Next project: an unmanned crop-spraying helicopter. The buyers are spraying contractors and farm co-ops who treat rice and other wet or broken-up fields where a tractor can't go. They want 24 litres (24 kg) of spray a trip, put out at 1.4 L/min or more, and 40 minutes in the air at a stretch. Nobody should lift more than 16 kg to refill it, and one person must be able to move the machine around a yard. Dry, with the spray gear on, keep it under 85 kg. Between jobs it travels with the main blades off, in a lane 900 mm wide on a 3.3 m load bed.

It works in 35 °C summers, in mud and in its own chemical mist. It will get put down hard with a full load, so allow three times its weight. The operator must be able to start it and stand beside it with the rotor still. If the power quits in flight, the rotors must be free to keep turning. It should steady itself in gusts. Keep the electrics at 12 V so their trucks can charge it, and it has to work with the 72 MHz transmitters they already own.

We'll build 150 a year and sell at about €75,000, so aim for €35,000 to make. We have a normal light-machinery shop: welding, paint, CNC machining, sheet metal, plastics forming, printing, pressing and assembly. Foundries, forges, moulders, extruders, gear cutters, rubber and electronics firms are all within a day's drive. Tell me early if one of these numbers drives the rest.

**Design reasoning**

## What 24 litres asks of the rotor

The 24 litres drive the rest. I budget 69 kg dry, 4 kg of fuel and 24 kg of spray: 97 kg, or 950 N of lift. A 3,115 mm rotor sweeps 7.6 m². Ideal hover power is 950^1.5 / √(2 × 1.225 × 7.6) = 6.8 kW, so about 10.5 kW in practice. With the tail rotor, losses and generator the engine gives about 13 kW.

| Choice | Taken | Alternative, and why it loses |
|---|---|---|
| Energy | petrol, 5.3 L | battery: 13 kW × 0.67 h = 8.7 kWh, about 43 kg at 0.2 kWh/kg |
| Rotor | 3.1 m | 2.4 m: 13.6 kW at the mast, and about 42 minutes of fuel, with no margin |
| Spray | two 12 L lift-off tanks beside the mast | one 24 L tank breaks the 16 kg lift limit |
| Reduction | spur, then bevel | one bevel pair: 15 × 7.05 = 106 teeth of module 3, 318 mm across, which leaves no room for its case inside covers 332 mm wide |
| Tail drive | toothed belt in the boom | 12 mm shaft over 1.4 m: whirls near 740 rpm, so needs bearings along the boom |

The tanks' centres lie 37 mm behind the mast, so emptying them hardly shifts the balance.

## From 6,000 to 850 rpm

The engine is a bought 390 cc opposed twin, 19.1 kW, with its crank along the machine. Teeth of 20:47 and 15:45 give 7.05:1. At the peak 32 N m the first mesh carries 1.6 kN; on a 19 mm face of module 2 that is about 130 MPa at the root, against about 430 for case-hardened 16MnCr5. The bevel mesh carries more, 75 N m / 18.9 mm = 4.0 kN, and its tooth life has still to be worked out.

A centrifugal clutch lets the engine idle with the rotor still. Three sprung shoes of about 127 g touch at 3,200 rpm. At 6,000 each presses 0.127 × 628² × 0.0356 − 508 = 1,275 N, so they hold 3 × 1,275 × 0.3 × 0.055 = 63 N m. A sprag freewheel sits inside the drum. The tail takes its drive downstream of it, so both rotors run on after an engine failure.

| Axis | Needs | Has |
|---|---|---|
| Main rotor | 10.5 kW / 89 rad/s = 118 N m | 180 N m rated |
| Tail rotor, 5,455 rpm | 118 / 1.832 = 64 N of thrust, about 2 N m | mitre gearbox 8 N m |
| Swashplate | 205 N, from an allowed 10 N m of twist per blade | three servos: 3 × 3 / 0.028 = 321 N |

At the peak 215 N m the mast sees about 118 MPa where the 12 mm teeter bolt crosses it. It is hardened 42CrMo4, but fatigue at that hole's edge needs its own sum before release.

## Holding the blades

An estimated 2.07 kg per blade, centred 756 mm out, pulls 2.07 × 0.756 × 89² = 12.4 kN. A tapering G10 spar carries it to one 12 mm bolt. The spar's eye sees 12,400 / (34 × 14) = 26 MPa, the bolt 55 MPa in double shear. Behind the hole the spar sees 12,400 / (2 × 14 × 14) = 32 MPa in shear, which a pull test must prove. The M8 bolt that holds each spindle sees 12,400 / (2 × 50.3) = 123 MPa plus the grip's pull; calculate its fatigue life too. Two pressed SMC shells give the aerofoil, and three steel rods in the nose bring the balance forward. In each grip a roller thrust bearing of 31 kN static takes the pull while the blade turns in pitch.

The two-blade hub teeters on one bolt, so one-sided lift doesn't bend the mast as it would on a rigid hub. A stabilizer bar with paddles, 650 mm to the tip, is mixed into blade pitch and damps gusts mechanically. The flight controller works on top of that.

## A tail clear of the main disc

The tail shaft stands 1,832 mm behind the mast, about the sum of both rotor radii. The boom is a 60 × 1.5 tube. Peak thrust of 117 N on 1.27 m bends it to 149 N m / 3,930 mm³ = 38 MPa. One servo sets tail pitch through an 8 mm push rod in two guides.

## Coming down hard

If the machine weighs 77 kg dry, as adding up its pieces gives, it comes down at 105 kg, and three times that is 3,090 N. With full tanks the balance point lies an estimated 27 mm behind the mast, so the front leg takes 273 / 472 of it, or 894 N at each end. The legs are 32 × 12 bars of 7075. At the outer screw hole, 240 mm inboard of the skid, the stress is 215 N m / 610 mm³ = 352 MPa, against about 500 at yield. Bars 10 mm thick would see 506 MPa and bend, and so would 6061.

The frame is a folded 2 mm hat, closed by a 3 mm deck into a box 94 mm deep. A welded tube frame needs jigs and loses strength at every weld. At 150 a year, folding needs no tooling of its own, which the cost aim favours.

## How 150 a year are made

| Pieces | Material | Process, and what it asks |
|---|---|---|
| Frame, boom carrier, trays | 5052-H32 | laser and brake; 2 mm bend radius |
| Deck, engine plates | 6061-T6 | laser; kept flat |
| Gearcase, clutch housing, tower | A356 | investment-cast, seats milled; die-casting tools cost too much here |
| Hub, grips, swashplate, levers | 7075-T6 | milled or turned |
| Mast, gear shafts, spindles | 42CrMo4 | turned |
| Blade shells; spar | SMC; G10 | pressed in matched moulds; routed |
| Side and top covers, tail skins | ASA | vacuum-formed over one-sided tools |
| Hood, scoops, rear case | ASA | moulded; draft and rounded roots |
| Spray and fuel tanks | HDPE | rotomoulded; 2.5 mm walls |
| Grilles, fin, paddles, aerial and pod brackets | PA12 | powder-printed; no tools |
| Exhaust | 304 | bent, cut and welded |

Bought: engine, radiator, servos, crown wheel and bevel pinion, bearings, belt, mitre gearbox, pumps, valve, nozzles, battery, receiver and regulator.

## Wires, hoses and heat

All loads but the starter draw 19.6 A; the regulator gives 25 A at 14 V. The boards and battery sit in the closed frame behind two side hatches. Looms pass through grommets, and a steel shield keeps the muffler's heat off them. No wire crosses a turning joint. Two pumps of 1 L/min feed two side nozzles, 1,434 mm apart, or one in the centre.

## Building and servicing

Most gears and bearings go onto their shafts on the bench. The frame gets legs, sprayer tray, boards and battery, then the deck, gearbox, engine and exhaust. Tail, swashplate, fuel tank and covers follow; head and blades come last. Each tank lifts out after two pins are pulled. Each main blade comes off with one bolt.

## Against the brief

| Target | Verdict |
|---|---|
| 24 L | missed as it stands: two tanks of 12 L hold it, but lifting them in 35 °C heat leaves almost no pitch, see the weak spots |
| 1.4 L/min | met with the side nozzles: 2 × 0.8 = 1.6. Missed with the centre nozzle alone, 0.8: it needs a larger one, within the pumps' 2 L/min |
| 40 minutes | to be tested: 3.9 kg of fuel / (13 kW × 0.35 kg/kWh) = 51 minutes. Held at 105 kg in 35 °C air it takes 13 × (105/97)^1.5 × √(1.225/1.146) = 15.1 kW, which leaves 44, less what the broader blades cost: if that falls below 40, the fuel tank must grow |
| 16 kg lift | met: about 13.5 kg per full tank |
| One person moves it | to be tested: about 130 N at the tail tips it onto two wheels |
| 85 kg dry | not shown yet: the budget is 69 kg, but adding up the pieces gives nearer 77 without the broader blades and socket, so weigh the first one with both |
| 900 mm lane | met: 777 over the skid screws, with booms folded and the stabilizer bar turned lengthwise |
| 3.3 m bed | met: 2,909 from nose to tail-rotor tip |
| Three times its weight | to be tested: at 105 kg the front leg sees 215 N m / 610 mm³ = 352 MPa, against about 500 at yield |
| Rotor still at start | to be tested: clutch touches at 3,200 rpm |
| Rotors free after power loss | met: freewheel |
| Steady in gusts | to be tested |
| 35 °C | to be tested: the radiator sheds an estimated 11 kW at 75 K over the air, so coolant reaches 110 °C. At 105 kg the heat grows by 15.1/13 and the coolant gets to about 122 °C, near boiling under its cap: test it at that weight, and if it boils the radiator must grow |
| Mud and chemical mist | to be tested: sealed bearings, hatches and grommets; the hatches still lack gaskets |
| 12 V | missed as it stands: the electrics are 12 V, but a truck can charge the lead battery only at its posts behind a hatch. A clip that slips there shorts the truck's battery to the frame, so it needs an outside socket with its own fuse. Its place clear of the full tanks, its lead's way to the battery and the fuse for the truck's charging current have to be worked out |
| 72 MHz | to be tested: the receiver is on that band, but must be tried with their transmitters |
| €35,000 | not costed, so price every piece before release; folded sheet, formed covers, investment castings and printed brackets serve it |

Weak spots still open: a full-load hover at 97 kg takes an estimated 12.3 of the 14 degrees of collective, so climb is slow until some spray is gone. The rear servo then has about 7 degrees of swashplate tilt left. Broader blades must win back both. Worse is 105 kg in 35 °C air: 105/97 × 1.225/1.146 = 1.16 times the load on the blades, which takes nearly all 14 degrees. They need more chord, to be worked out for that case, at some cost in power and weight. The blades' bonds and fatigue life need a spin test before flight.

Open points, not yet drawn in the model below:
- broader blades: no release without them
- charging socket: no release without it
- larger centre nozzle
- hatch gaskets

design.py (build123d, millimetres) builds the pieces and their assembly, and ends with product, the parts list, where each made piece names the folder of its shop programs. Its other words: bodies: what moves as one, the first standing still; joins: how the copies of a body hold; joints: a tree, each at 0 in the pose drawn; loops: pins that close a linkage; couples: gears, screws, belts and cables; springs: their two ends; order: each copy with the way it comes from, and how far; show: about six seconds of the product at work; bends: pressed aside as the other moves; carries: the load of its use; yearly: how many are made in a year; spec: the ratings, loads, sizes and flows of such a product; drives: what moves each axis; tools: tool points with their payload; balances: it walks, flies, swims or balances; unit: two parts of one bought reducer or screw; harnesses: wires and cables with their ends, holds and runs, cut to length. Part 1 of 8:

FILE: design.py
"""Unmanned crop-spraying helicopter: 390 cc opposed twin, two-blade rotor with stabilizer bar, two 12 L cassette tanks.
The nose points to +x, the right side to -y, the mast stands on the z axis."""
import functools
import math

from build123d import *

# Frame
FRAME_X, FRAME_Y, FRAME_Z, FLANGE_Y = (-330, 225), 102, 336, 128
SHEET, BEND_R, DECK_T, DECK_Z = 2, 2, 3, 430
FLOOR_Z = FRAME_Z + SHEET
DECK_BOLTS = [(x, s * 118) for x in (-270, -130, 10, 140) for s in (1, -1)]
LEG_X, POST_T, POST_BOLT_Z, LEG_BOLT_Y = (172, -300), 22, (354, 380), (112, 132)
RAIL_Y, RAIL_Z, RAIL_D, RAIL_X = 150, 417, 16, (-322, 194)
END_FLANGE = 26  # from an end wall to its bolts
ENGINE_PLATE_T, PLATE_BOLTS, ENGINE_LUGS = 3, [(212, 356), (212, 404)], [(250, 440), (350, 440)]
CARRIER_Y, CARRIER_BOLTS = 76, [(x, s * 62) for x in (-225, -400, -475) for s in (1, -1)]
LOOM_HOLES, LOOM_D = [(-150, -20), (-150, 20), (130, 80), (-440, -40)], 28  # in the deck
FLOOR_HOLE, WALL_HOLE = (-130, 72), (-10, 380)  # for the sprayer's and the regulator's leads
FLOOR_TIES = [(-170, -87), (-70, -68), (-130, 42), (-70, 46), (125, 62)]  # bridges for cable ties
DECK_TIES, POD_TIE = [(-240, 88), (-90, 88), (50, 86)], (-262, -88)
HATCHES, HATCH_W, HATCH_TOP = [(75, FRAME_Z - 10), (-172, 348)], 116, 411  # x and sill, for the battery and the boards
HATCH_BOLTS, WINDOW = [(u, z) for u in (65.5, -65.5) for z in (352, 400)], (50, 366, 410, 12)  # the end walls' windows pass the looms
WINDOW_WAYS = [(-45.6, 394, 7), (-20, 370.4, 7), (36, 392, 13)]  # y, z and size of the looms' ways through the front window's seal
CASE_BOLTS = [(x, s * 101) for x in (-350, -440) for s in (1, -1)]

# Landing gear
LEG_W, LEG_T, LEG_Z, LEG_FLAT, LEG_R, LEG_ANGLE, LEG_FOOT = 32, 12, 297, 140, 198, 80, 131
SKID_D, SKID_WALL, SKID_RISE, SKID_R, SKID_SEAT = 20, 1.5, 120, 42, 124
SKID_PATH = [(146, SKID_RISE), (344, SKID_RISE), (280, 0), (-462, 0), (-412, SKID_RISE), (-274, SKID_RISE)]
SADDLE_R, SADDLE_BOLTS = 13.4, (23, 38)
WHEEL_D, WHEEL_W, WHEEL_AT, WHEEL_BOLTS = 90, 18, (375, 54), [(296, 30), (310.4, 57)]

# Gearbox, about the point where the crank's line meets the mast
CRANK_Z, MODULE, PINION_TEETH, WHEEL_TEETH, TAKE_TEETH, BACKLASH = 520, 2, 20, 47, 22, 0.12
BEVEL_MODULE, BEVEL_TEETH, CROWN_TEETH, BEVEL_FACE, MITRE_MODULE, MITRE_TEETH = 3, 15, 45, 23, 2.5, 16
LAY_Z = MODULE * (PINION_TEETH + WHEEL_TEETH) / 2
TAKE_ANGLE, TAKE_SPAN = 6 * math.tau / WHEEL_TEETH, MODULE * (TAKE_TEETH + WHEEL_TEETH) / 2
INPUT, LAY, TAKE = (0, 0), (0, LAY_Z), (TAKE_SPAN * math.sin(TAKE_ANGLE), LAY_Z - TAKE_SPAN * math.cos(TAKE_ANGLE))
WALL_X, SPLIT_X, GEAR_X, GEAR_W, ENGINE_X, CLUTCH_X = 90, 115, 93, 19, 196, 166
FOOT_Z, FOOT_T, FOOT_BOLTS = DECK_Z - CRANK_Z, 6, [(x, y) for x in (64, -64) for y in (60, -60)]
BELL_BOLTS, BELL_DOWELS = [(72, -12), (72, 84), (24, 122), (-40, 114), (-58, 50)], [(71, 62), (-43, 16)]
SUMP_CORNER, EAR_BOLT, EAR_T, EAR_BOSS = (-26, -28), (-45, -29), 6, 10  # the clutch drum covers this corner, so its screw goes in from behind, through an ear
ENGINE_BOLTS = [(y, z) for y in (42, -42) for z in (63, -63)]
BOWL_D, BOWL_FLOOR, BOWL_TOP, TOWER_PCD, TOWER_TOP, CAP_PCD, CAP_T, CAP_PILOT = 148, 38, 132, 166, 260, 63, 10, 2
HEAD_SEAT, FOOT_SEAT, SHIM, LEAD_IN = TOWER_TOP - CAP_PILOT - 15, 26, 0.5, 0.5  # the shims are picked to set the bevel mesh and 0.05 of end float
MAST_D, PRESS, SEAT, TIGHT, PLAY = 25, 0.03, 0.011, 0.02, 0.04  # gears p6, bearing seats k5 to m5, housings N7
PINION_X, PINION_FLATS, FLATS_END, CROWN_SEAT = (45, WALL_X - 14 - SHIM), 17, 68, 114
FREEWHEEL_X, FREEWHEEL_W, COUPLING_D, COUPLING_HUB, COUPLING_GAP, COUPLING_PIN, MITRE_SHAFT = 136, 16, 25, 17, 12, 9, 58
CROWN_GROOVE, FREEWHEEL_GROOVES = (26.6, 83.4, 85), [(28.6, x, x + 1.6) for x in (FREEWHEEL_X - 1.6, FREEWHEEL_X + FREEWHEEL_W)]  # DIN 471
FREEWHEEL_SEAT = 30.015  # m5 for the bearing, n6 for the freewheel
FILL_AT, DRAIN_AT = (101, -8, 130), (101, -14.5, -37)  # 0.3 L of oil
OIL_WAY_D, OIL_WAY_AT = 7, (21, BOWL_FLOOR + 4)  # the bevel gears' bowl drains through it into the spur chamber
DRUM_D, SHOE_W, SHOE_T, LINING, SPRING_D = 110, 32, 22, 3, 15  # grips from 3,200 rpm, and holds 63 N m at 6,000

# Engine, cooling, exhaust and fuel
CYLINDER_X, STAGGER, PORT_Y, PORT_Z, THROTTLE_AT = 285, 12, 176, 472, (265, 0, 690)
MUFFLER_D, MUFFLER_Y, MUFFLER_Z, HEADER_D, HEADER_Z, HEADER_R, HEADER_BOLTS = 114, 126, 305, 25, 322, 45, 24
GUARD_Y, GUARD_POSTS = 212, [(240, 408), (362, 408)]
MUFFLER_T, BAFFLE_T, BAFFLE_Y, SHIELD_Z = 1.5, 1, 50, 377
RADIATOR_AT, RADIATOR_TILT, RADIATOR_BOLTS = (545, 0, 622), 21, (-45, 45)
CORE_DEPTH, FAN_D = 44, 176  # with the fan's 0.2 m3/s they shed 11 kW at 75 K over the air
HOOD_BOLTS = [(x, s * 83) for x in (-92, 60) for s in (1, -1)]
FUEL_X, FUEL_SIZE, FUEL_Z, FILLER_X, FILLER_Z, TANK_WALL = -200, (170, 190, 190), 572, -226, 830, 2.5
FILLER_D, FILLER_STUB, NECK_STUB = 60, 52, 156  # the caps screw onto rings that are spin-welded to the necks
SUMP_D, TRAY_Y, TRAY_POSTS, STRAP_X, STRAP_W = 100, 104, [(x, s * 64) for x in (-104, -314) for s in (1, -1)], -170, 25

# Rotor head: x along the blades, y along the stabilizer bar
AZIMUTH, CONING, PITCH, FLAP = -60, 2, 7, 4.5  # collective pitch runs from 0 to 14
ROTOR_R, BLADE_BOLT_R, HUB_Z, TEETER_Z, BAR_Z, SWASH_Z, WASHOUT_Z = 1557.5, 222, 981, 955, 1050, 852, 898
YOKE_X, YOKE_Y, POST_X, POST_Y, SPINDLE_D, SPINDLE_BOLT_X, GRIP_X, FORK = 85, 28, 19, 18, 17, 66, 88, 26
PITCH_ARM, ARM_BOLTS, MIXER_X, MIXER_IN, MIXER_OUT = 65, (103, 119), 31, 15, 30
BAR_D, BAR_R, PADDLE_Y, SEESAW_X, SEESAW_Y, BAR_ARM, BAR_ARM_Y = 8, 650, 413, 11.1, 110, 40, 32
PADDLE_PIN = PADDLE_Y + 16  # sets the pitch of each bonded paddle
PADDLE_CELL = [(PADDLE_Y + 4, 54, 11.2, 7.8, 2), (PADDLE_Y + 40, 65, 11, 8.6, 2), (BAR_R - 25, 65, 8.6, 6.8, 1.9)]  # radius, rear edge, three depths
PADDLE_WEIGHT_D, PADDLE_WEIGHT_Y, PADDLE_WEIGHT_X = 6.5, -18, (PADDLE_Y + 1, BAR_R - 26)
SWASH_R, UPPER_R, WASHOUT_Y, TEETER_D, TEETER_Y, TEETER_BUSH_L = 72, 46, 22, 12, 32.5, 12
YOKE_POCKET_X, YOKE_RELIEF = 28, 2  # the pocket's ends are wider, so that the hub's corners swing free and the dampers take the flapping
SEESAW_KEEL, SEESAW_STOP, STOP_GROOVE = 21, 25.3, 6.6  # the seesaw's underside comes down on a land between two grooves in the hub's slot
SHANK_ROOM = 3  # below a ball, its arm stands back for the rod end to lean
GUIDE_PINS, PIN_L = [(26, 0), (-26, 0)], 55  # they turn the washout, and through it the upper swash ring, with the mast
KEEPERS, SWASH_GROOVE = [(36.7, 0), (-36.7, 0)], (49, -21.6, -20)  # they hold the swash bearing against a pull
SERVO_ANGLES, SERVO_R, SERVO_ARM, SERVO_END, SERVO_BALL = (60, 180, 300), 53, 28, 50, 14
SERVO_TRAVEL = [-25, 40]  # longer upward, so that cyclic is left at the pitch that lifts full tanks
SERVO_BOLTS = [(y, z) for y in (9, -9) for z in (-10, -46)]
SERVO_PLATE_Z, SERVO_PLATE_T, RADIUS_AT, RADIUS_H, RADIUS_BOLTS = CRANK_Z + TOWER_TOP + CAP_T, 4, (63, -46), 40, [(0, 0), (0, 18)]
LEVER_T, PIVOT_D, PIVOT_L, BUSH_D, BALL_HALF, ROD_D, ROD_SEAT = 7.8, 5, 8, 7, 5, 4, 11  # pivots and ball ends of all links
BLADE = [(196, 22, 22, 27, 1), (206, 30, 30, 27, 1), (262, 30, 32, 27, 1), (330, 32, 68, 22, 0.4), (410, 35, 105, 19, 0),
         (640, 35, 103, 18, 0), (760, 34, 90, 17, 0), (1480, 31, 82, 14, 0), (ROTOR_R, 14, 76, 9, 0)]  # radius, nose, tail, thickness, squareness
ROOT_PLATE_T, TANG_END, ROOT_PLAY = 4, 256, 0.05  # the plates are bonded in a jig to a slip fit in the fork, which the blade nut closes on them at 8 N m
TANG = FORK / 2 - ROOT_PLAY - ROOT_PLATE_T - 0.12
BLADE_HOLLOW = [(TANG_END + 24, 27, 38, 19.5, 0.85), (330, 27, 63, 17.8, 0.35), (410, 28, 93, 16.3, 0.05), (640, 28, 91, 15.4, 0.04), (760, 27, 78, 14.3, 0.06),
                (1480, 25, 70, 11.4, 0.05), (1544, 12, 65, 7.3, 0.01), (1550, 11, 60, 2, 0.6)]  # leaves skins of 1.3
SPAR_X, SPAR_T, SPAR_Y, SPAR_ROOT_Y, SPAR_NECK = (199, 1480), (14, 8), -17, 26, 380  # the spar's ends and its thickness there
SPAR = [(SPAR_X[0], -20, 20), (207, -SPAR_ROOT_Y, SPAR_ROOT_Y), (TANG_END, -SPAR_ROOT_Y, SPAR_ROOT_Y), (SPAR_NECK, SPAR_Y, 5), (SPAR_X[1], SPAR_Y, -7)]  # radius, front, rear
SPAR_SLOPE = (SPAR_T[0] - SPAR_T[1]) / 2 / (SPAR_X[1] - SPAR_X[0])
SPAR_PLAY, SPAR_SEAT_R, CAP_RAMP, ROOT_BORE = 0.8, 1, 2, 18  # the spar's seat in the shells is filled with epoxy, and runs out into the skins at 1 in 2
TAIL_LAND, CORE_END = 2, [(TANG_END + 34, 34), (410, 78), (SPAR_X[1], 54)]  # radius and rear edge of the foam
NOSE_WEIGHTS, NOSE_WEIGHT_END, NOSE_WEIGHT_WEB = 3, 1460, 5  # each blade's nose takes the same weights as the paddles, in a pocket each
NOSE_WEIGHT_L, NOSE_WEIGHT_Y = PADDLE_WEIGHT_X[1] - PADDLE_WEIGHT_X[0], SPAR_Y - PADDLE_WEIGHT_D / 2
NOSE_WEIGHT_X = [NOSE_WEIGHT_END - k * (NOSE_WEIGHT_L + NOSE_WEIGHT_WEB) for k in range(NOSE_WEIGHTS)]  # their outer ends

# Tail: x forward along the boom from the tail shaft
TAIL_X, TAIL_Z, TAIL_Y, TAIL_R, TAIL_LIFT, TAIL_AZIMUTH = -1832, 590, -110, 275, 2, -8
BELT_PITCH, BELT_TEETH, PULLEY_TEETH, BELT_W = 5, 585, 24, 15  # HTD 5M
BELT_SPAN = BELT_PITCH * (BELT_TEETH - PULLEY_TEETH) / 2
BOOM_SLOPE = math.degrees(math.asin((TAIL_Z - CRANK_Z - TAKE[1]) / BELT_SPAN))
BOOM_D, BOOM_WALL, BOOM_X, CLAMP_X, CLAMP_T, CLAMP_BOLT_Z = 60, 1.5, (46, 1356), (1342, 1266), 16, (-26, 4)
CLAMP_ROOF, TIE_T, TIE_BOLTS = [(CARRIER_Y, 14), (20, 44)], 3, (-15, 15)
BULKHEAD_T, BULKHEAD_BOLT_Z, MITRE_FACE_BOLTS = 12, (452, 520), [(-20, 20), (-20, -20)]
TAIL_CASE, TAIL_CASE_BOLTS, KEEL_BOLTS = 34, (58, 76), (-20, 20)
TAIL_BOLT_R, TAIL_STUB, TAIL_ARM, TAIL_ARM_X, TAIL_LINK, RING_Z = 68, 38, 21, 22, 23, 42
RING_PAD, RING_T, FORK_T, ROLLER_D, PUSH_ROD_D = 23, 9, 12, 8, 8  # the bell crank's fork takes the pitch ring from above and below
SHAFT_GROOVE, SLIDER_GROOVE = (11.5, -TAIL_CASE - 1.1, -TAIL_CASE), (16.2, RING_Z + RING_T / 2, RING_Z + RING_T / 2 + 1.1)  # DIN 471
CRANK_AT, CRANK_BOLTS = (40, TAIL_Y + RING_Z + TAIL_LIFT, -70), (30, 44)
FORK_FOOT = -CRANK_AT[2] - RING_PAD - PIVOT_L
KEEL_LEDGE, TAIL_PITCH = -50, math.degrees(math.asin(TAIL_LIFT / TAIL_ARM))
FORMER_X, FORMER_T, ROD_GUIDE_X, POD_X = (-640, -1500, -1060), 20, (-930, -1380), -1026
TAIL_SCREW, TAIL_MOUNT = (FORMER_X[1], 570), (23, 8)
COAX_WAYS = [(-47, -11), (0, -40), (-23, -24)]  # through the formers
AERIAL_Y, AERIAL_L, AERIALS, AERIAL_BOLTS = 65, 520, [(-22, -32, 99), (12, -90, -29)], [(-12, -68), (10, -68)]
GUARD_ROOT, GUARD_ANGLE = (10, -88), 25

# Sprayer
TANK_X, TANK_Y, TANK_Z, NECK_D, NECK_TOP, HANDLE_X, HANDLE_Z = -37, 275, 295, 176, 318, 122, 270
TANK = [(0, 92, 56), (12, 118, 72), (40, 138, 84), (100, 158, 95), (160, 169, 100), (200, 169, 100), (228, 156, 99), (250, 128, 96), (262, 104, 93)]
BEARER_X, BEARER_Y, BEARER_W, BEARER_H, HANGER_Y, PUMP_TRAY_Y = (-75, 1), 362, 12, 16, 91, 76
SEAT_T, SEAT_BOLTS = 3, (-72, 72)
OUTLET_Z, SPIGOT_D, SPIGOT_END, SPIGOT_GROOVE, JOINT_STUDS, JOINT_PORT = TANK_WALL + 1.5, 16, -27, (12.8, -23, -20.3), [(25, 0), (-25, 0)], -30
STAY_PADS, STAY_PAD_Y, STAY_BOSS_H, STAY_T, STAY_H = [(120, 125), (-120, 125)], 92, 14, 6, 16  # on each tank's inner side
CATCH_X, CATCH_W, CATCH_WEB, CATCH_TOP, CATCH_PINS = 182, 24, 6, 20, [(7.5, 13.8), (-7.5, 13.8)]  # the stay's ends drop into brackets on the side rail
STAY_Y = TANK_Y - STAY_PAD_Y - STAY_BOSS_H - STAY_T - RAIL_Y
BEARER_Z = TANK_Z - SEAT_T - BEARER_H
PUMP_Z, PUMP_Y, PUMP_BOLTS, VALVE_BOLTS, PUMP_PORT = 178, 46, (-30, 30), (-15, 15), (-30, 52)
NIPPLE_D, NIPPLE_L, NIPPLE_GROOVES = 8, 16, [(5.6, z, z + 2) for z in (3.5, -5.5)]  # between pumps and valve
NOZZLE_Y, NOZZLE_Z, BOOM_PIVOT, BOOM_STOP, LANCE_D, BRACKET_T = 717, 245, (-268, 188, 352), (0, -17.5), 12, 5

# Electrics
BATTERY_AT, BATTERY, BATTERY_POSTS, POST_H = (HATCHES[0][0], -20), (113, 105, 70), [(-35, 54), (35, 54)], 6
POST_END, FUSE_HOLDER_T, FUSE_STUD = BATTERY[0] / 2 + POST_H, 6, 14
CONTROL_AT, CONTROL_SIZE, POWER_AT, POWER_SIZE, BOARD_EDGE, STANDOFF = (-165, -25), (110, 100), (-268, 0), (70, 130), 5, 10
RECEIVER_AT, ECU_AT, REGULATOR_AT, UNIT_BOLTS = (-470, -25), (-390, 10), (70, 376), (-36, 36)
PANEL_X, PANEL_Z, PANEL_Y = -362, 770, 28
OUTPUTS = {"PUMP1": (2.1, 4), "PUMP2": (2.1, 4), "VALVE": (0.35, 1), "FAN": (5, 8), "FUEL": (1.25, 3), "LAMP": (0.25, 1), "ECU": (1.5, 4), "CONTROL": (7, 10)}  # amps, fuse
SERVO_AMPS = [1.5, 1.5, 1.5, 1.5, 0.5]  # at rated torque and speed; the fifth works the throttle
ALL_AMPS = round(sum(amps for amps, _ in OUTPUTS.values()), 1)
SWITCHED, SERIAL = list(OUTPUTS)[:6], ("POD", "ENGINE", "RADIO")

# Covers: the rows are their inner faces
COVER_T, FAIRING_T, GRILLE_T, SEAM, BOND = 2, 1.5, 3.4, 0.4, 0.15
CORNER_R, ROOT_R, BOSS_R = 1.5, 1.2, 0.8  # inside the mouldings: between walls, at the roots of ribs, and round screw bosses
COWL_SOFT = (0.2, 0.3, 0.3, 0.12, 0.1, 0.15, 0.12, 0.15, 0.35)
COWL = [  # x, keel, hem, chine, ridge, valley, waist, tuck, shoulder, seam, brow, crown
    (-900, 470, (36, 477), (44, 498), (48, 552), (47, 572), (46, 584), (43, 592), (38, 600), (29, 608), (16, 614), 616),
    (-775, 466, (52, 474), (64, 496), (70, 560), (69, 585), (67, 600), (63, 610), (56, 622), (43, 634), (24, 643), 646),
    (-690, 463, (66, 472), (82, 494), (92, 565), (88, 588), (85, 604), (80, 616), (70, 636), (54, 653), (30, 665), 669),
    (-640, 461, (78, 471), (98, 493), (110, 560), (105, 589), (102, 612), (95, 628), (82, 650), (62, 668), (35, 680), 684),
    (-623, 460, (81, 470), (102, 492), (115, 558), (109, 589), (107, 615), (99, 632), (86, 660), (64, 684), (37, 692), 700),
    (-604, 459, (84, 470), (105, 492), (119, 556), (112, 590), (110, 617), (102, 636), (96, 712), (70, 735), (40, 742), 750),
    (-560, 458, (90, 469), (113, 490), (129, 550), (121, 590), (119, 620), (110, 645), (142, 736), (88, 748), (48, 751), 756),
    (-470, 454, (102, 466), (128, 487), (148, 535), (137, 584), (137, 626), (126, 664), (181, 749), (112, 762), (62, 767), 771),
    (-350, 450, (114, 463), (140, 484), (158, 518), (151, 567), (153, 634), (142, 693), (177, 756), (128, 773), (78, 783), 787),
    (-247, 447, (121, 461), (146, 481), (160, 505), (157, 546), (161, 639), (150, 713), (170, 759), (133, 779), (90, 797), 802),
    (-177, 446, (124, 460), (149, 480), (158, 498), (159, 527), (164, 642), (152, 724), (165, 760), (134, 779), (96, 807), 813),
    (-122, 445, (126, 459), (150, 479), (155, 494), (159, 520), (165, 644), (152, 730), (160, 759), (133, 778), (100, 828), 838),
    (0, 445, (128, 459), (152, 479), (157, 500), (160, 530), (166, 649), (152, 730), (150, 756), (128, 774), (100, 822), 831),
    (100, 445, (130, 459), (154, 480), (160, 520), (163, 570), (167, 650), (152, 725), (147, 748), (124, 768), (98, 815), 824),
    (150, 443, (150, 460), (185, 482), (215, 545), (245, 600), (285, 650), (160, 722), (146, 743), (122, 765), (96, 810), 819),
    (200, 441, (205, 463), (262, 502), (283, 585), (291, 625), (298, 657), (170, 718), (145, 738), (121, 760), (94, 804), 813),
    (290, 443, (205, 465), (255, 498), (278, 620), (279, 635), (282, 650), (165, 706), (143, 724), (120, 746), (92, 778), 786),
    (400, 460, (185, 480), (220, 495), (241, 603), (234, 616), (244, 637), (152, 687), (140, 704), (124, 722), (100, 738), 743),
    (520, 468, (150, 485), (180, 496), (192, 570), (182, 586), (196, 615), (140, 651), (132, 667), (119, 682), (100, 700), 706),
    (630, 474, (115, 487), (140, 497), (147, 537), (138, 558), (149, 596), (128, 614), (122, 626), (112, 638), (96, 657), 663),
    (714, 479, (88, 488), (108, 498), (116, 530), (119, 555), (121, 576), (116, 585), (110, 591), (100, 597), (80, 604), 609),
    (745, 486, (70, 492), (94, 502), (102, 530), (105, 553), (107, 571), (102, 579), (95, 585), (84, 590), (60, 596), 600),
    (778, 530, (35, 534), (52, 540), (58, 550), (60, 558), (60, 566), (57, 571), (52, 574), (45, 576), (30, 578), 580),
    (795, 555, (8, 556), (12, 557), (14, 559), (15, 561), (15, 563), (14, 565), (12, 566), (10, 567), (6, 568), 569)]
SIDE_TRIM = [(820, 489), (430, 484), (290, 468), (100, 462), (-250, 464), (-579, 473), (-711, 604), (-765, 662), (-765, 716), (-609, 716, 16),
             (-600, 735), (-560, 746), (-470, 760), (-350, 771), (-247, 777), (-122, 776), (0, 772), (200, 758), (290, 744), (400, 720),
             (520, 680), (630, 636), (702, 599.5, 11), (730, 640), (820, 640)]
TOP_TRIM = [(-598, 70), (-560, 87), (-470, 112), (-350, 128), (-247, 133), (-122, 133), (0, 128), (200, 121), (290, 120), (388, 122)]
HOOD_TRIM = [(390, 123), (520, 118), (630, 111), (698, 99)]
VENTS = {"rear": [(-172, 747), (-344, 747), (-530, 728), (-474, 688), (-302, 719)], "cheek": [(652, 584), (405, 631), (402, 619), (626, 562)],
         "lower": [(-500, 496), (-632, 570), (-562, 496)], "grip": [(104, 697), (20, 697), (70, 668)]}
SIDE_MOUNTS = [(-330, 155.5, 606), (STRAP_X, 163.5, 606), (228, 282.3, 596)]  # middle of the cover's wall
RIVETS = {"rear": [(-170, 158.8, 738, 0.06, -0.35), (-534, 150.6, 719, -0.41, -0.49), (-477, 136.6, 677, 0, -0.64)],  # on the skin; how it leans along x and z
          "grip": [(106, 151.1, 738, 0, 0.23), (60, 152, 740, 0, 0.17), (56, 168.1, 648, 0, 0), (12, 165.5, 664, 0, 0.17)]}
RIVET_D, CASE_RIVET = 3, (-384, 94.4, 392, 0, 0)
TOP_MOUNTS = [(125, 0, 822.1), (-300, 0, 795), (-559.4, 0, 756.7)]
LATCHES = [(763.5, 591.5, 1, 1.6), (766.5, 507.6, 1.6, -1), (-728, 660.1, -1, 3.7)]  # x, z and the way they face
KEEPER_Y, KEEPER_SEATS = -10, [(0.1, 3.3), (0.1, 2.5), (-0.75, 7.2)]  # level and slope of the right cover under each latch
MAST_OPENING, FILLER_OPENING, GROMMET_D, GROMMET_H = 194, 72, 10, 11
BODY_SOFT = (0.4, 0.4, 0.4, 0.4)
TAIL_BODY = [(-1560, 526, (24, 529), (40, 556), (41, 598), (23, 627), 630), (-1115, 509, (29, 513), (49, 545), (50, 594), (27, 628), 632),
             (-760, 496, (34, 501), (58, 538), (58, 592), (30, 634), 639), (-592, 490, (38, 495), (64, 535), (64, 594), (34, 640), 645)]
TAIL_COVER = [(-1961, 616, (26, 619), (36, 622), (37, 626), (26, 630), 633), (-1905, 543, (26, 547), (41, 572), (46, 620), (30, 633), 637),
              (-1830, 536, (34, 540), (47, 566), (49, 622), (34, 635), 639), (-1680, 528, (30, 532), (46, 560), (48, 610), (29, 634), 638),
              (-1560, 523, (26, 526), (44, 554), (45, 600), (25, 631), 635), (-1470, 520, (27, 523), (46, 552), (47, 599), (26, 631), 635)]
TAIL_TRIM = [(-1970, 650), (-1556, 650), (-1478, 562), (-1490, 510), (-1770, 510), (-1770, 549, 7), (-1868, 549, 7), (-1868, 510), (-1970, 510)]
FIN = [(626, -1834, -1583, 20), (640, -1837, -1588, 19), (652, -1839, -1614, 19), (690, -1848, -1672, 17), (750, -1890, -1766, 14), (812, -1948, -1866, 10), (824, -1959, -1890, 9)]  # z, tail, nose, half width


# Sketches and features

TOP, END, SIDE = Plane.XY, Plane.YZ, Plane.XZ  # a sketch on SIDE is extruded toward -y
ADD, CUT, KEEP = Mode.ADD, Mode.SUBTRACT, Mode.INTERSECT
X, Y, Z = Vector(1, 0, 0), Vector(0, 1, 0), Vector(0, 0, 1)


def polar(r, angle):
    return r * math.cos(math.radians(angle)), r * math.sin(math.radians(angle))


def bolt_circle(d, count, start=0):
    return [polar(d / 2, start + 360 * k / count) for k in range(count)]


def both_sides(half):
    return [*half, *((u, -v, *r) for u, v, *r in half[::-1])]


def outline(points, r=0):
    """A polygon with its corners rounded by r, or by a point's third number."""
    face = Face(Wire.make_polygon([p[:2] for p in points]))
    for u, v, radius in [(*p, r)[:3] for p in points]:
        if radius:
            face = face.fillet_2d(radius, [face.vertices().sort_by_distance((u, v, 0))[0]])
    return face


def rect(u0, u1, v0, v1, r=0):
    return outline([(u0, v0), (u1, v0), (u1, v1), (u0, v1)], r)


def lobes(*circles):
    """The outline of a band drawn anticlockwise round circles (u, v, d)."""
    runs = []
    for (u, v, d), (p, q, e) in zip(circles, circles[1:] + circles[:1]):
        normal = math.atan2(q - v, p - u) - math.acos((d - e) / 2 / math.hypot(p - u, q - v))
        runs.append(math.degrees(normal))
    rim = lambda c, angle: Vector(c[:2]) + Vector(polar(c[2] / 2, angle))
    edges = []
    for k, circle in enumerate(circles):
        a, b = runs[k - 1], runs[k]
        edges.append(Edge.make_three_point_arc(rim(circle, a), rim(circle, a + (b - a) % 360 / 2), rim(circle, b)))
        edges.append(Edge.make_line(rim(circle, b), rim(circles[(k + 1) % len(circles)], b)))
    return Face(Wire(edges))


def hexagon(flats):
    return outline(bolt_circle(flats / math.cos(math.pi / 6), 6))


def slab(sketch, start, end, on=TOP, mode=ADD):
    """Extrudes a sketch between two levels of a plane."""
    return extrude(on.offset(start) * sketch, amount=end - start, dir=on.z_dir, mode=mode)


def drafted(sketch, start, end, angle=1, on=TOP, mode=ADD):
    """The same, narrowing toward the end by a draft angle."""
    return extrude(on.offset(start) * sketch, amount=abs(end - start), dir=on.z_dir * math.copysign(1, end - start), taper=angle, mode=mode)


def flared(half_width, level, angle, low, high, r=0):
    """A section that has this half width at a level, and widens upward by a draft angle; r rounds its lower corners."""
    sides = [(half_width + (z - level) * math.tan(math.radians(angle)), z, radius) for z, radius in ((low, r), (high, 0))]
    return outline([*sides, *((-u, z, radius) for u, z, radius in sides[::-1])])


def sharp_edges(shape, inside=True):
    """The edges at which two faces meet in a sharp inside corner, or in an outside one."""
    normals = {}
    for face in shape.faces():
        for edge in face.edges():
            normals.setdefault(edge, []).append(face.normal_at(edge @ 0.5))
    return ShapeList(edge for edge, sides in normals.items() if sides[0].cross(edge % 0.5).dot(sides[-1]) * (1 if inside else -1) > 0.5)


def bosses(centres, d, start, end, on=TOP, mode=ADD):
    add([Solid.make_cylinder(d / 2, end - start, Plane(on.from_local_coords((u, v, start)), on.x_dir, on.z_dir)) for u, v in centres], mode=mode)


def holes(centres, d, start, end, on=TOP):
    bosses(centres, d, start, end, on, CUT)


def screw_bosses(centres, level):
    """Moulded bosses for 4.2 mm tapping screws, hanging from a rim."""
    for centre in centres:
        drafted(Pos(centre) * Face(Wire.make_circle(4.3)), level, level - 13)
    holes(centres, 3.2, level - 13, level)


def turned(profile, on=TOP, mode=ADD):
    """Revolves a closed profile of (diameter, level) about the plane's normal."""
    section = Face(Wire.make_polygon([(d / 2, 0, z) for d, z in profile]))
    revolve(on * section, Axis(on.origin, on.z_dir), mode=mode)


def lead_in(centre, d, level, inward, on=TOP):
    """Chamfers the mouth of a seat that runs from this level along the plane's normal (1) or against it (-1)."""
    mouth = Plane(on.from_local_coords((*centre, level)), on.x_dir, on.z_dir * inward)
    add(Solid.make_cone(d / 2 + LEAD_IN, d / 2 - LEAD_IN, 2 * LEAD_IN, mouth), mode=CUT)


def stepped(start, *steps, bore=0, lead=0.5):
    """The profile of a shaft or bush from its (diameter, end) steps, with a lead-in at both ends."""
    levels = [start, *(z for _, z in steps)]
    side = [(d, z) for (d, _), *ends in zip(steps, levels, levels[1:]) for z in ends]
    (first, _), (last, end) = side[0], side[-1]
    return [(bore, start), (first - 2 * lead, start), (first, start + lead), *side[1:-1], (last, end - lead), (last - 2 * lead, end), (bore, end)]


def bent_path(points, r):
    """Straights through points, joined by bends of radius r."""
    points, edges = [Vector(p) for p in points], []
    last = points[0]
    for a, b, c in zip(points, points[1:], points[2:]):
        back, ahead = (a - b).normalized(), (c - b).normalized()
        half = math.radians(back.get_angle(ahead)) / 2
        start, end = b + back * (r / math.tan(half)), b + ahead * (r / math.tan(half))
        edges += [Edge.make_line(last, start), Edge.make_three_point_arc(start, b + (back + ahead).normalized() * (r / math.sin(half) - r), end)]
        last = end
    return Wire([*edges, Edge.make_line(last, points[-1])])


def bent_tube(points, r, d, wall=0):
    path = bent_path(points, r)
    start = Plane(path @ 0, z_dir=path % 0)
    sweep(Face(Wire.make_circle(d / 2, start), [Wire.make_circle(d / 2 - wall, start)] if wall else []), path)


def folded(line, t=SHEET):
    """The section of a sheet folded square, from its middle line."""
    points = [Vector(p) for p in line]
    ways = [(b - a).normalized() for a, b in zip(points, points[1:])]
    faces, r = [], max(BEND_R, t)
    for side in (1, -1):
        face = []
        for p, a, b in zip(points, ways[:1] + ways, ways + ways[-1:]):
            q, turn = p + Z.cross(a + b) * (side * t / 2 / (1 + a.dot(b))), round(a.cross(b).Z) * side
            face.append((q.X, q.Y, {0: 0, 1: r, -1: r + t}[turn]))
        faces += face[::side]
    return outline(faces)


KEYS = {4: (4, 2.5, 1.8), 5: (5, 3, 2.3), 6: (6, 3.5, 2.8), 8: (7, 4, 3.3)}  # DIN 6885: height, depth in the shaft, depth in the hub


def keyway(d, width, start, end):
    """A key's seat in a shaft along z, open toward +x."""
    slab(lobes((0, start + width / 2, width), (0, end - width / 2, width)), d / 2 - KEYS[width][1], d, END, CUT)


def keyed_bore(d, width, start, end):
    holes([(0, 0)], d, start, end)
    slab(rect(0, d / 2 + KEYS[width][2], -width / 2, width / 2), start, end, mode=CUT)


def flank(module, teeth, shift=0.0, play=BACKLASH):
    """(radius, half the tooth's angle) up an involute flank of 20 degrees."""
    pitch, involute = module * teeth / 2, lambda a: math.tan(a) - a
    base, root, tip = pitch * math.cos(math.radians(20)), pitch + (shift - 1.25) * module, pitch + (shift + 1) * module
    half = (module * (math.pi / 2 + 2 * shift * math.tan(math.radians(20))) - play) / (2 * pitch) + involute(math.radians(20))
    low = max(base, root + 0.25 * module)
    return [(r, math.degrees(half - involute(math.acos(min(base / r, 1))))) for r in (root, *(low + (tip - low) * k / 4 for k in range(5)))]


def spur_gear(teeth, bore, key):
    (root, foot), *rise = flank(MODULE, teeth)
    up, down = [[polar(r, s * a) for r, a in rise] for s in (-1, 1)]
    corners = [(polar(root, -foot), up[0]), (up[-1], down[-1]), (down[0], polar(root, foot)), (polar(root, foot), polar(root, 360 / teeth - foot))]
    tooth = [Edge.make_spline([Vector(p) for p in side]) for side in (up, down)] + [Edge.make_line(*ends) for ends in corners]
    with BuildPart() as gear:
        slab(Face(Wire([edge.rotate(Axis.Z, 360 * k / teeth) for k in range(teeth) for edge in tooth])), 0, GEAR_W)
        keyed_bore(bore, key, 0, GEAR_W)
    return gear.part


def bevel_teeth(teeth, mate, shift, hub, phase=0, face=BEVEL_FACE, module=BEVEL_MODULE):
    """A straight bevel gear with its apex at the origin; hub continues the profile from the heel to the toe."""
    cone, reach = math.atan2(teeth, mate), module * math.hypot(teeth, mate) / 2
    virtual, toe = teeth / math.cos(cone), 1 - face / reach
    heel = lambda h, y=0: Vector(reach * math.sin(cone) + h * math.cos(cone), y, reach * math.cos(cone) - h * math.sin(cone))
    side = [polar(r, a) for r, a in flank(module, virtual, shift, 2 * BACKLASH)]
    side = [(side[0][0] - 0.8, side[0][1]), *side[1:]]
    corners = [heel(u - module * virtual / 2, v) for u, v in both_sides(side)]
    root, back = heel((shift - 1.25) * module), heel(-3 * module)
    turned([(2 * p.X, p.Z) for p in (root * (toe - 0.01), root * 1.01, back * 1.01)] + hub)
    tooth = Solid.make_loft([Wire.make_polygon([p * f for p in corners]) for f in (toe, 1)], ruled=True)
    add([tooth.rotate(Axis.Z, 360 * (k + phase) / teeth) for k in range(teeth)])


def even(rows, count):
    """Rows at even steps, on curves that pass through the given ones and never overshoot them."""
    steps = [math.hypot(b[0] - a[0], 2 * max(abs(v - u) for u, v in zip(a[1:], b[1:]))) for a, b in zip(rows, rows[1:])]
    rates = [[(v - u) / h for u, v in zip(a, b)] for a, b, h in zip(rows, rows[1:], steps)]
    slopes = [rates[0], *([2 * p * q / (p + q) if p * q > 0 else 0 for p, q in zip(a, b)] for a, b in zip(rates, rates[1:])), rates[-1]]
    out = []
    for i in range(count):
        s, k = i * sum(steps) / (count - 1), 0
        while k < len(steps) - 1 and s > steps[k]:
            s, k = s - steps[k], k + 1
        t, h = s / steps[k], steps[k]
        out.append([(1 + 2 * t) * (1 - t) ** 2 * a + t * (1 - t) ** 2 * h * p + t * t * (3 - 2 * t) * b + t * t * (t - 1) * h * q for a, b, p, q in zip(rows[k], rows[k + 1], slopes[k], slopes[k + 1])])
    return out


def hull(rows, soft, wall=0.0, half=False, grow=0.0, count=20, at=Plane.XY, spine=0.45):
    """A smooth solid along X, symmetric about y = 0. A row is x, the keel's z, the (y, z) of each line of the side from the
    bottom up, and the crown's z; soft says how far each line is rounded, spine the same of keel and crown. grow moves the
    surface outward; half gives the side y > 0 only; with wall, that side is a skin of this thickness, laid over the rows.
    count: sections; with none, it is ruled."""
    soft, ruled = [spine, *soft, spine, *soft[::-1]], not count
    rows = [(r[0], r[1], *(v for p in r[2:-1] for v in p), r[-1]) for r in rows]
    nets, wires, count = [], [], count or len(rows)
    for x, keel, *side, crown in rows if ruled else even(rows, count):
        flank = [Vector(x, y, z) for y, z in zip(side[::2], side[1::2])]
        ring = [Vector(x, 0, keel), *flank, Vector(x, 0, crown), *(Vector(x, -p.Y, p.Z) for p in flank[::-1])]
        nets.append([(p + (ring[j - 1] - p) * f, p, p + (ring[(j + 1) % len(ring)] - p) * f) for j, (p, f) in enumerate(zip(ring, soft))])

    def corners(i, by):
        out = []
        for (a, p, b), back, ahead in zip(nets[i], nets[max(i - 1, 0)], nets[min(i + 1, count - 1)]):
            na, nb = (p - a).cross(ahead[0] - back[0]).normalized(), (b - p).cross(ahead[2] - back[2]).normalized()
            moved = [a + na * by, p + (na + nb) * (by / (1 + na.dot(nb))), b + nb * by]
            if i in (0, count - 1):  # the end sections stay flat
                slant = 1 / (1 - (na + nb).normalized().X ** 2) if by > 0 else 1
                moved = [o + (Vector(o.X, q.Y, q.Z) - o) * slant for o, q in zip((a, p, b), moved)]
            out.append(moved)
        if half or wall:
            (a, p, b), (c, q, d) = out[0], out[len(out) // 2]
            out = [[(a + 2 * p + b) / 4, (p + b) / 2, b], *out[1:len(out) // 2], [c, (c + q) / 2, (c + 2 * q + d) / 4]]
        return out

    for i in range(count):
        loop = corners(i, grow + wall) + [c[::-1] for c in corners(i, grow)[::-1] if wall]
        wires.append(at * Wire([e for c, d in zip(loop, loop[1:] + loop[:1]) for e in (Edge.make_bezier(*c), Edge.make_line(c[2], d[0]))]))
    return Solid.make_loft(wires, ruled)


def aerofoil(stations, land=0):
    """A blade along x with its nose toward -y, through (radius, nose, tail, thickness, squareness); its tail is no thinner than the land."""
    shape = [(1, 0.09, 0.7), (0.8, 0.42, 1), (0.55, 0.84, 1), (0.3, 1.04, 1), (0.1, 0.84, 1), (0.005, 0.3, 0.7)]  # chord, aerofoil, root block
    rows = [(x, -tail, *((max(t * (foil + (root - foil) * square), land) / 2, nose - c * (nose + tail - 0.6)) for c, foil, root in shape), nose)
            for x, nose, tail, t, square in stations]
    return hull(rows, [0.48] * len(shape), count=0, at=SIDE)


def aim(point, way=Z, across=None):
    """A place with its z along way, and its x along across."""
    return Location(Plane(Vector(point), x_dir=across, z_dir=way))


def spot(place, *point):
    return (place * Pos(*point)).position


def way(place, direction=Z):
    return spot(place, direction) - place.position


GEARBOX = Pos(0, 0, CRANK_Z)
RADIATOR = Pos(RADIATOR_AT) * Rot(0, RADIATOR_TILT, 0)
TAIL = Pos(TAIL_X, 0, TAIL_Z) * Rot(0, BOOM_SLOPE, 0)
MITRE_AT = spot(TAIL, BELT_SPAN, TAKE[0], 0)
MITRE_BOLTS = [(MITRE_AT.X + u, MITRE_AT.Z + v) for u in (20, -20) for v in (20, -20)]
BULKHEAD_X = MITRE_AT.X + 27
BULKHEAD_BOLTS = [(BULKHEAD_X + BULKHEAD_T / 2, z) for z in BULKHEAD_BOLT_Z]
TAIL_SERVO = aim((-360, SERVO_END - CARRIER_Y, 488), -Z, -Y)
SWASH_SERVOS = [Rot(0, 0, a) * aim((SERVO_R, -SERVO_BALL, SERVO_PLATE_Z - SERVO_END), Y, Z) for a in SERVO_ANGLES]
FEATHER = Pos(0, 0, HUB_Z) * Rot(0, -CONING, 0)


# Standard parts

HEADS = {3: (5.5, 2.5), 4: (7, 3), 5: (8.5, 4), 6: (10, 5), 8: (13, 6), 10: (16, 8), 12: (18, 10)}  # ISO 4762: head, key
BUTTONS = {4: (7.6, 2.2), 4.2: (8, 3.1), 5: (9.5, 2.75), 6: (10.5, 3.3)}  # ISO 7380: head, height
NUTS = {3: (5.5, 2.4, 4), 4: (7, 3.2, 5), 5: (8, 4.7, 6.2), 6: (10, 5.2, 7), 8: (13, 6.8, 9.2), 10: (16, 8.4, 11.4), 12: (18, 10.8, 14.4)}  # ISO 7040
CLINCH = {4: (5.4, 7.9, 2), 5: (6.4, 8.7, 2), 6: (8.7, 11, 4)}  # shank, body, height
BEARINGS = {688: (8, 16, 5), 6001: (12, 28, 8), 6002: (15, 32, 9), 6003: (17, 35, 10), 6004: (20, 42, 12),
            6205: (25, 52, 15), 6810: (50, 65, 7), 6903: (17, 30, 7), 6906: (30, 47, 9), "NJ202": (15, 35, 11), "NUP204": (20, 47, 14), "CSK30": (30, 62, FREEWHEEL_W)}


@functools.cache
def cap_screw(d, length):
    with BuildPart() as screw:
        turned(stepped(-length, (d, 0), (HEADS[d][0], d), lead=d / 10))
        slab(hexagon(HEADS[d][1]), d / 2, d, mode=CUT)
    return screw.part


@functools.cache
def button_screw(d, length):
    head, high = BUTTONS[d]
    with BuildPart() as screw:
        turned([(0, -length), (0.8 * d, -length), (d, d / 10 - length), (d, 0), (head, 0), (head, 0.2 * high), (0.8 * head, 0.7 * high), (0.8 * d, high), (0, high)])
        slab(hexagon(0.6 * d), 0.4 * high, high, mode=CUT)
    return screw.part


def hex_screw(d, length, high):
    flats = NUTS[d][0]
    with BuildPart() as screw:
        turned([(0, -length), (0.85 * d, -length), (d, 0.075 * d - length), (d, 0), (flats - 0.1, 0), (flats + 2.5, 1), (flats + 2.5, high - 1), (flats - 0.1, high), (0, high)])
        slab(hexagon(flats), -length, high, mode=KEEP)
    return screw.part


@functools.cache
def lock_nut(d):
    flats, high, top = NUTS[d]
    with BuildPart() as nut:
        slab(hexagon(flats), 0, high)
        turned([(0, high), (0.94 * flats, high), (0.8 * flats, top), (0, top)])
        Hole(d / 2)
    return nut.part


@functools.cache
def clinch_nut(d):
    shank, body, high = CLINCH[d]
    with BuildPart() as nut:
        turned([(d, -0.9), (shank, -0.9), (shank, 0), (body, 0), (body, high), (d, high)])
    return nut.part


@functools.cache
def ring(bore, d, start, end):
    """A plain washer, sleeve, pin, stud or spring."""
    with BuildPart() as part:
        turned([(bore, start), (d, start), (d, end), (bore, end)])
    return part.part


def o_ring(bore, cord):
    with BuildPart() as part:
        Torus((bore + cord) / 2, cord / 2)
    return part.part


@functools.cache
def inner_ring(number):
    bore, d, width = BEARINGS[number]
    rim = bore + 0.32 * (d - bore)
    with BuildPart() as race:
        turned([(bore + 0.6, 0), (rim, 0), (rim, width), (bore + 0.6, width), (bore, width - 0.3), (bore, 0.3)])
    return race.part


@functools.cache
def outer_ring(number):
    bore, d, width = BEARINGS[number]
    with BuildPart() as race:
        turned(stepped(0, (d, width), bore=bore + 0.32 * (d - bore) + 0.5, lead=0.3))
    return race.part


def shaft_seal(d, outside):
    with BuildPart() as seal:
        turned([(d + 3, 0), (outside, 0), (outside, 7), (outside - 3, 7), (outside - 3, 2), (d + 5, 2), (d + 4, 6.5), (d, 5)])
    return seal.part


def parallel_key(width, length):
    with BuildPart() as key:
        slab(lobes((0, width / 2, width), (0, length - width / 2, width)), 0, KEYS[width][0], END)
    return key.part


def make_pivot_bolt():
    with BuildPart() as bolt:
        turned(stepped(-6, (4, 0), (PIVOT_D - PLAY, PIVOT_L), (9, PIVOT_L + 4), lead=0.4))
        slab(hexagon(2.5), PIVOT_L + 2, PIVOT_L + 4, mode=CUT)
    return bolt.part


def make_rod_end():
    with BuildPart() as eye:
        Cylinder(7, 5)
        turned([(0, 5.5), (4.6, 5.5), (7, 10), (7, 20), (0, 20)], END)
        holes([(0, 0)], ROD_D, ROD_SEAT - 1, 20, END)
        Sphere(5.03, mode=CUT)
    return eye.part


def make_rod_end_ball():
    with BuildPart() as ball:
        Sphere(5)
        Cylinder(3, 2 * BALL_HALF)
        Hole(2.05)
    return ball.part


def make_servo():
    with BuildPart() as case:
        slab(rect(-16, SERVO_END, -15, 15, 3), -56, 0)
        for z in (-38, -32, -26, -20):  # cooling grooves
            for y in (-15, 14):
                slab(rect(-8, 42, y, y + 1), z, z + 2, mode=CUT)
        holes([(0, 0)], 10.1, -12, 0)
        holes(SERVO_BOLTS, 4, SERVO_END - 10, SERVO_END, END)
    return case.part


def make_servo_output():
    with BuildPart() as output:
        turned(stepped(-12, (10, 0.1), (20, 4), lead=0.3))
        holes([(0, 6), (0, -6)], 3, 0.1, 4)
    return output.part


def grommet(bore, hole, d, gap, high):
    with BuildPart() as part:
        turned(stepped(-high / 2, (hole + 2.4, -gap / 2), (hole, gap / 2), (d, high / 2), bore=bore, lead=1))
    return part.part


STUDS = {5: (10, 3.7, 11), 8: (14, 6, 15)}  # a pillar's bar, the relief of its stud, the stud's length


def pillar(length, stud):
    """A spacer with a stud below and an M5 hole on top."""
    bar, relief, reach = STUDS[stud]
    with BuildPart() as part:
        turned(stepped(-reach, (stud, -2), (relief, 0), (bar, length)))
        holes([(0, 0)], 5, length - 12, length)
    return part.part

def circlip(groove, d, thickness):
    with BuildPart() as clip:
        add(ring(groove, d, 0, thickness))
        slab(rect(0, d, -1.6, 1.6), 0, thickness, mode=CUT)
    return clip.part


# Gearbox and clutch

def spur_chamber(d):
    return lobes(*[(y, z, d) for y, z in [SUMP_CORNER, *BELL_BOLTS]])


TOWER_BOLTS = bolt_circle(TOWER_PCD, 6, 30)


def tower_flange():
    return lobes(*[(x, y, 14) for x, y in TOWER_BOLTS])


def make_gearcase(stock=0):
    """With stock, the casting before its faces, seats and holes are cut."""
    under = 2 * stock or TIGHT
    with BuildPart() as case:
        slab(rect(-74, 74, -70, 70, 10), FOOT_Z - stock, FOOT_Z + FOOT_T)
        turned([(0, FOOT_Z), (56, FOOT_Z), (56, BOWL_FLOOR - 10), (68, BOWL_FLOOR - 4), (BOWL_D, BOWL_FLOOR - 4), (BOWL_D + 8, BOWL_FLOOR), (BOWL_D + 8, BOWL_TOP), (0, BOWL_TOP)])
        slab(tower_flange(), BOWL_TOP - 10, BOWL_TOP + stock)
        slab(outline([(-70, FOOT_Z + 2), (72, FOOT_Z + 2), (87, -30), (87, 50), (-40, 50), (-40, -40)]), -2.5, 2.5, SIDE)  # web
        slab(lobes((*INPUT, 42), (*TAKE, 38), (*LAY, 57)), 72, WALL_X, END)
        slab(spur_chamber(13), WALL_X - 5, SPLIT_X + stock, END)
        slab(lobes((*EAR_BOLT, 13), (*SUMP_CORNER, 12), (-33, -11, 10)), SPLIT_X - EAR_T, SPLIT_X + stock, END)
        slab(spur_chamber(5), WALL_X, SPLIT_X + stock, END, CUT)
        bosses(BELL_BOLTS + BELL_DOWELS, 12, WALL_X, SPLIT_X + stock, END)
        for (_, y, z), s in ((FILL_AT, 1), (DRAIN_AT, -1)):  # pads for the oil plugs
            slab(rect(y - 10, y + 10, z - 7 * s, z + stock * s), WALL_X - 5, SPLIT_X + stock, END)
        turned([(0, 22), (36, 22), (36, FOOT_SEAT - SHIM + stock), (42 - under, FOOT_SEAT - SHIM + stock), (42 - under, BOWL_FLOOR), (BOWL_D - 7, BOWL_FLOOR),
                (BOWL_D - 1, BOWL_FLOOR + 3), (BOWL_D - 1, BOWL_TOP + 2), (0, BOWL_TOP + 2)], mode=CUT)
        holes([(0, 0)], 48, FOOT_Z - 2, 18)
        holes([LAY], 47 - under, WALL_X - 14 + stock, WALL_X, END)
        holes([LAY], 41, 60, WALL_X, END)
        holes([INPUT], 32 - under, WALL_X - 9 + stock, WALL_X, END)
        holes([INPUT], 26, WALL_X - 13, WALL_X, END)
        holes([TAKE], 28 - under, WALL_X - 8 + stock, WALL_X, END)
        holes([TAKE], 22 - 2 * stock, WALL_X - 15.5 + stock, WALL_X, END)
        holes([TAKE], 15, 70, WALL_X, END)
        if not stock:
            holes([(0, 0)], BOWL_D, BOWL_TOP - 6, BOWL_TOP)
            lead_in((0, 0), 42 - TIGHT, BOWL_FLOOR, -1)
            for centre, d in ((LAY, 47), (INPUT, 32), (TAKE, 28)):
                lead_in(centre, d - TIGHT, WALL_X, -1, END)
            holes(TOWER_BOLTS, 6, BOWL_TOP - 10, BOWL_TOP)
            holes(FOOT_BOLTS, 6.6, FOOT_Z, FOOT_Z + FOOT_T)
            holes(BELL_BOLTS, 5, SPLIT_X - 14, SPLIT_X, END)
            holes([EAR_BOLT], 5.5, SPLIT_X - EAR_T, SPLIT_X, END)
            holes(BELL_DOWELS, 4, SPLIT_X - 8, SPLIT_X, END)
            holes([FILL_AT[:2]], 10, FILL_AT[2] - 12, FILL_AT[2])
            holes([DRAIN_AT[:2]], 10, DRAIN_AT[2], DRAIN_AT[2] + 12)
            holes([OIL_WAY_AT], OIL_WAY_D, 60, WALL_X, END)
    return case.part
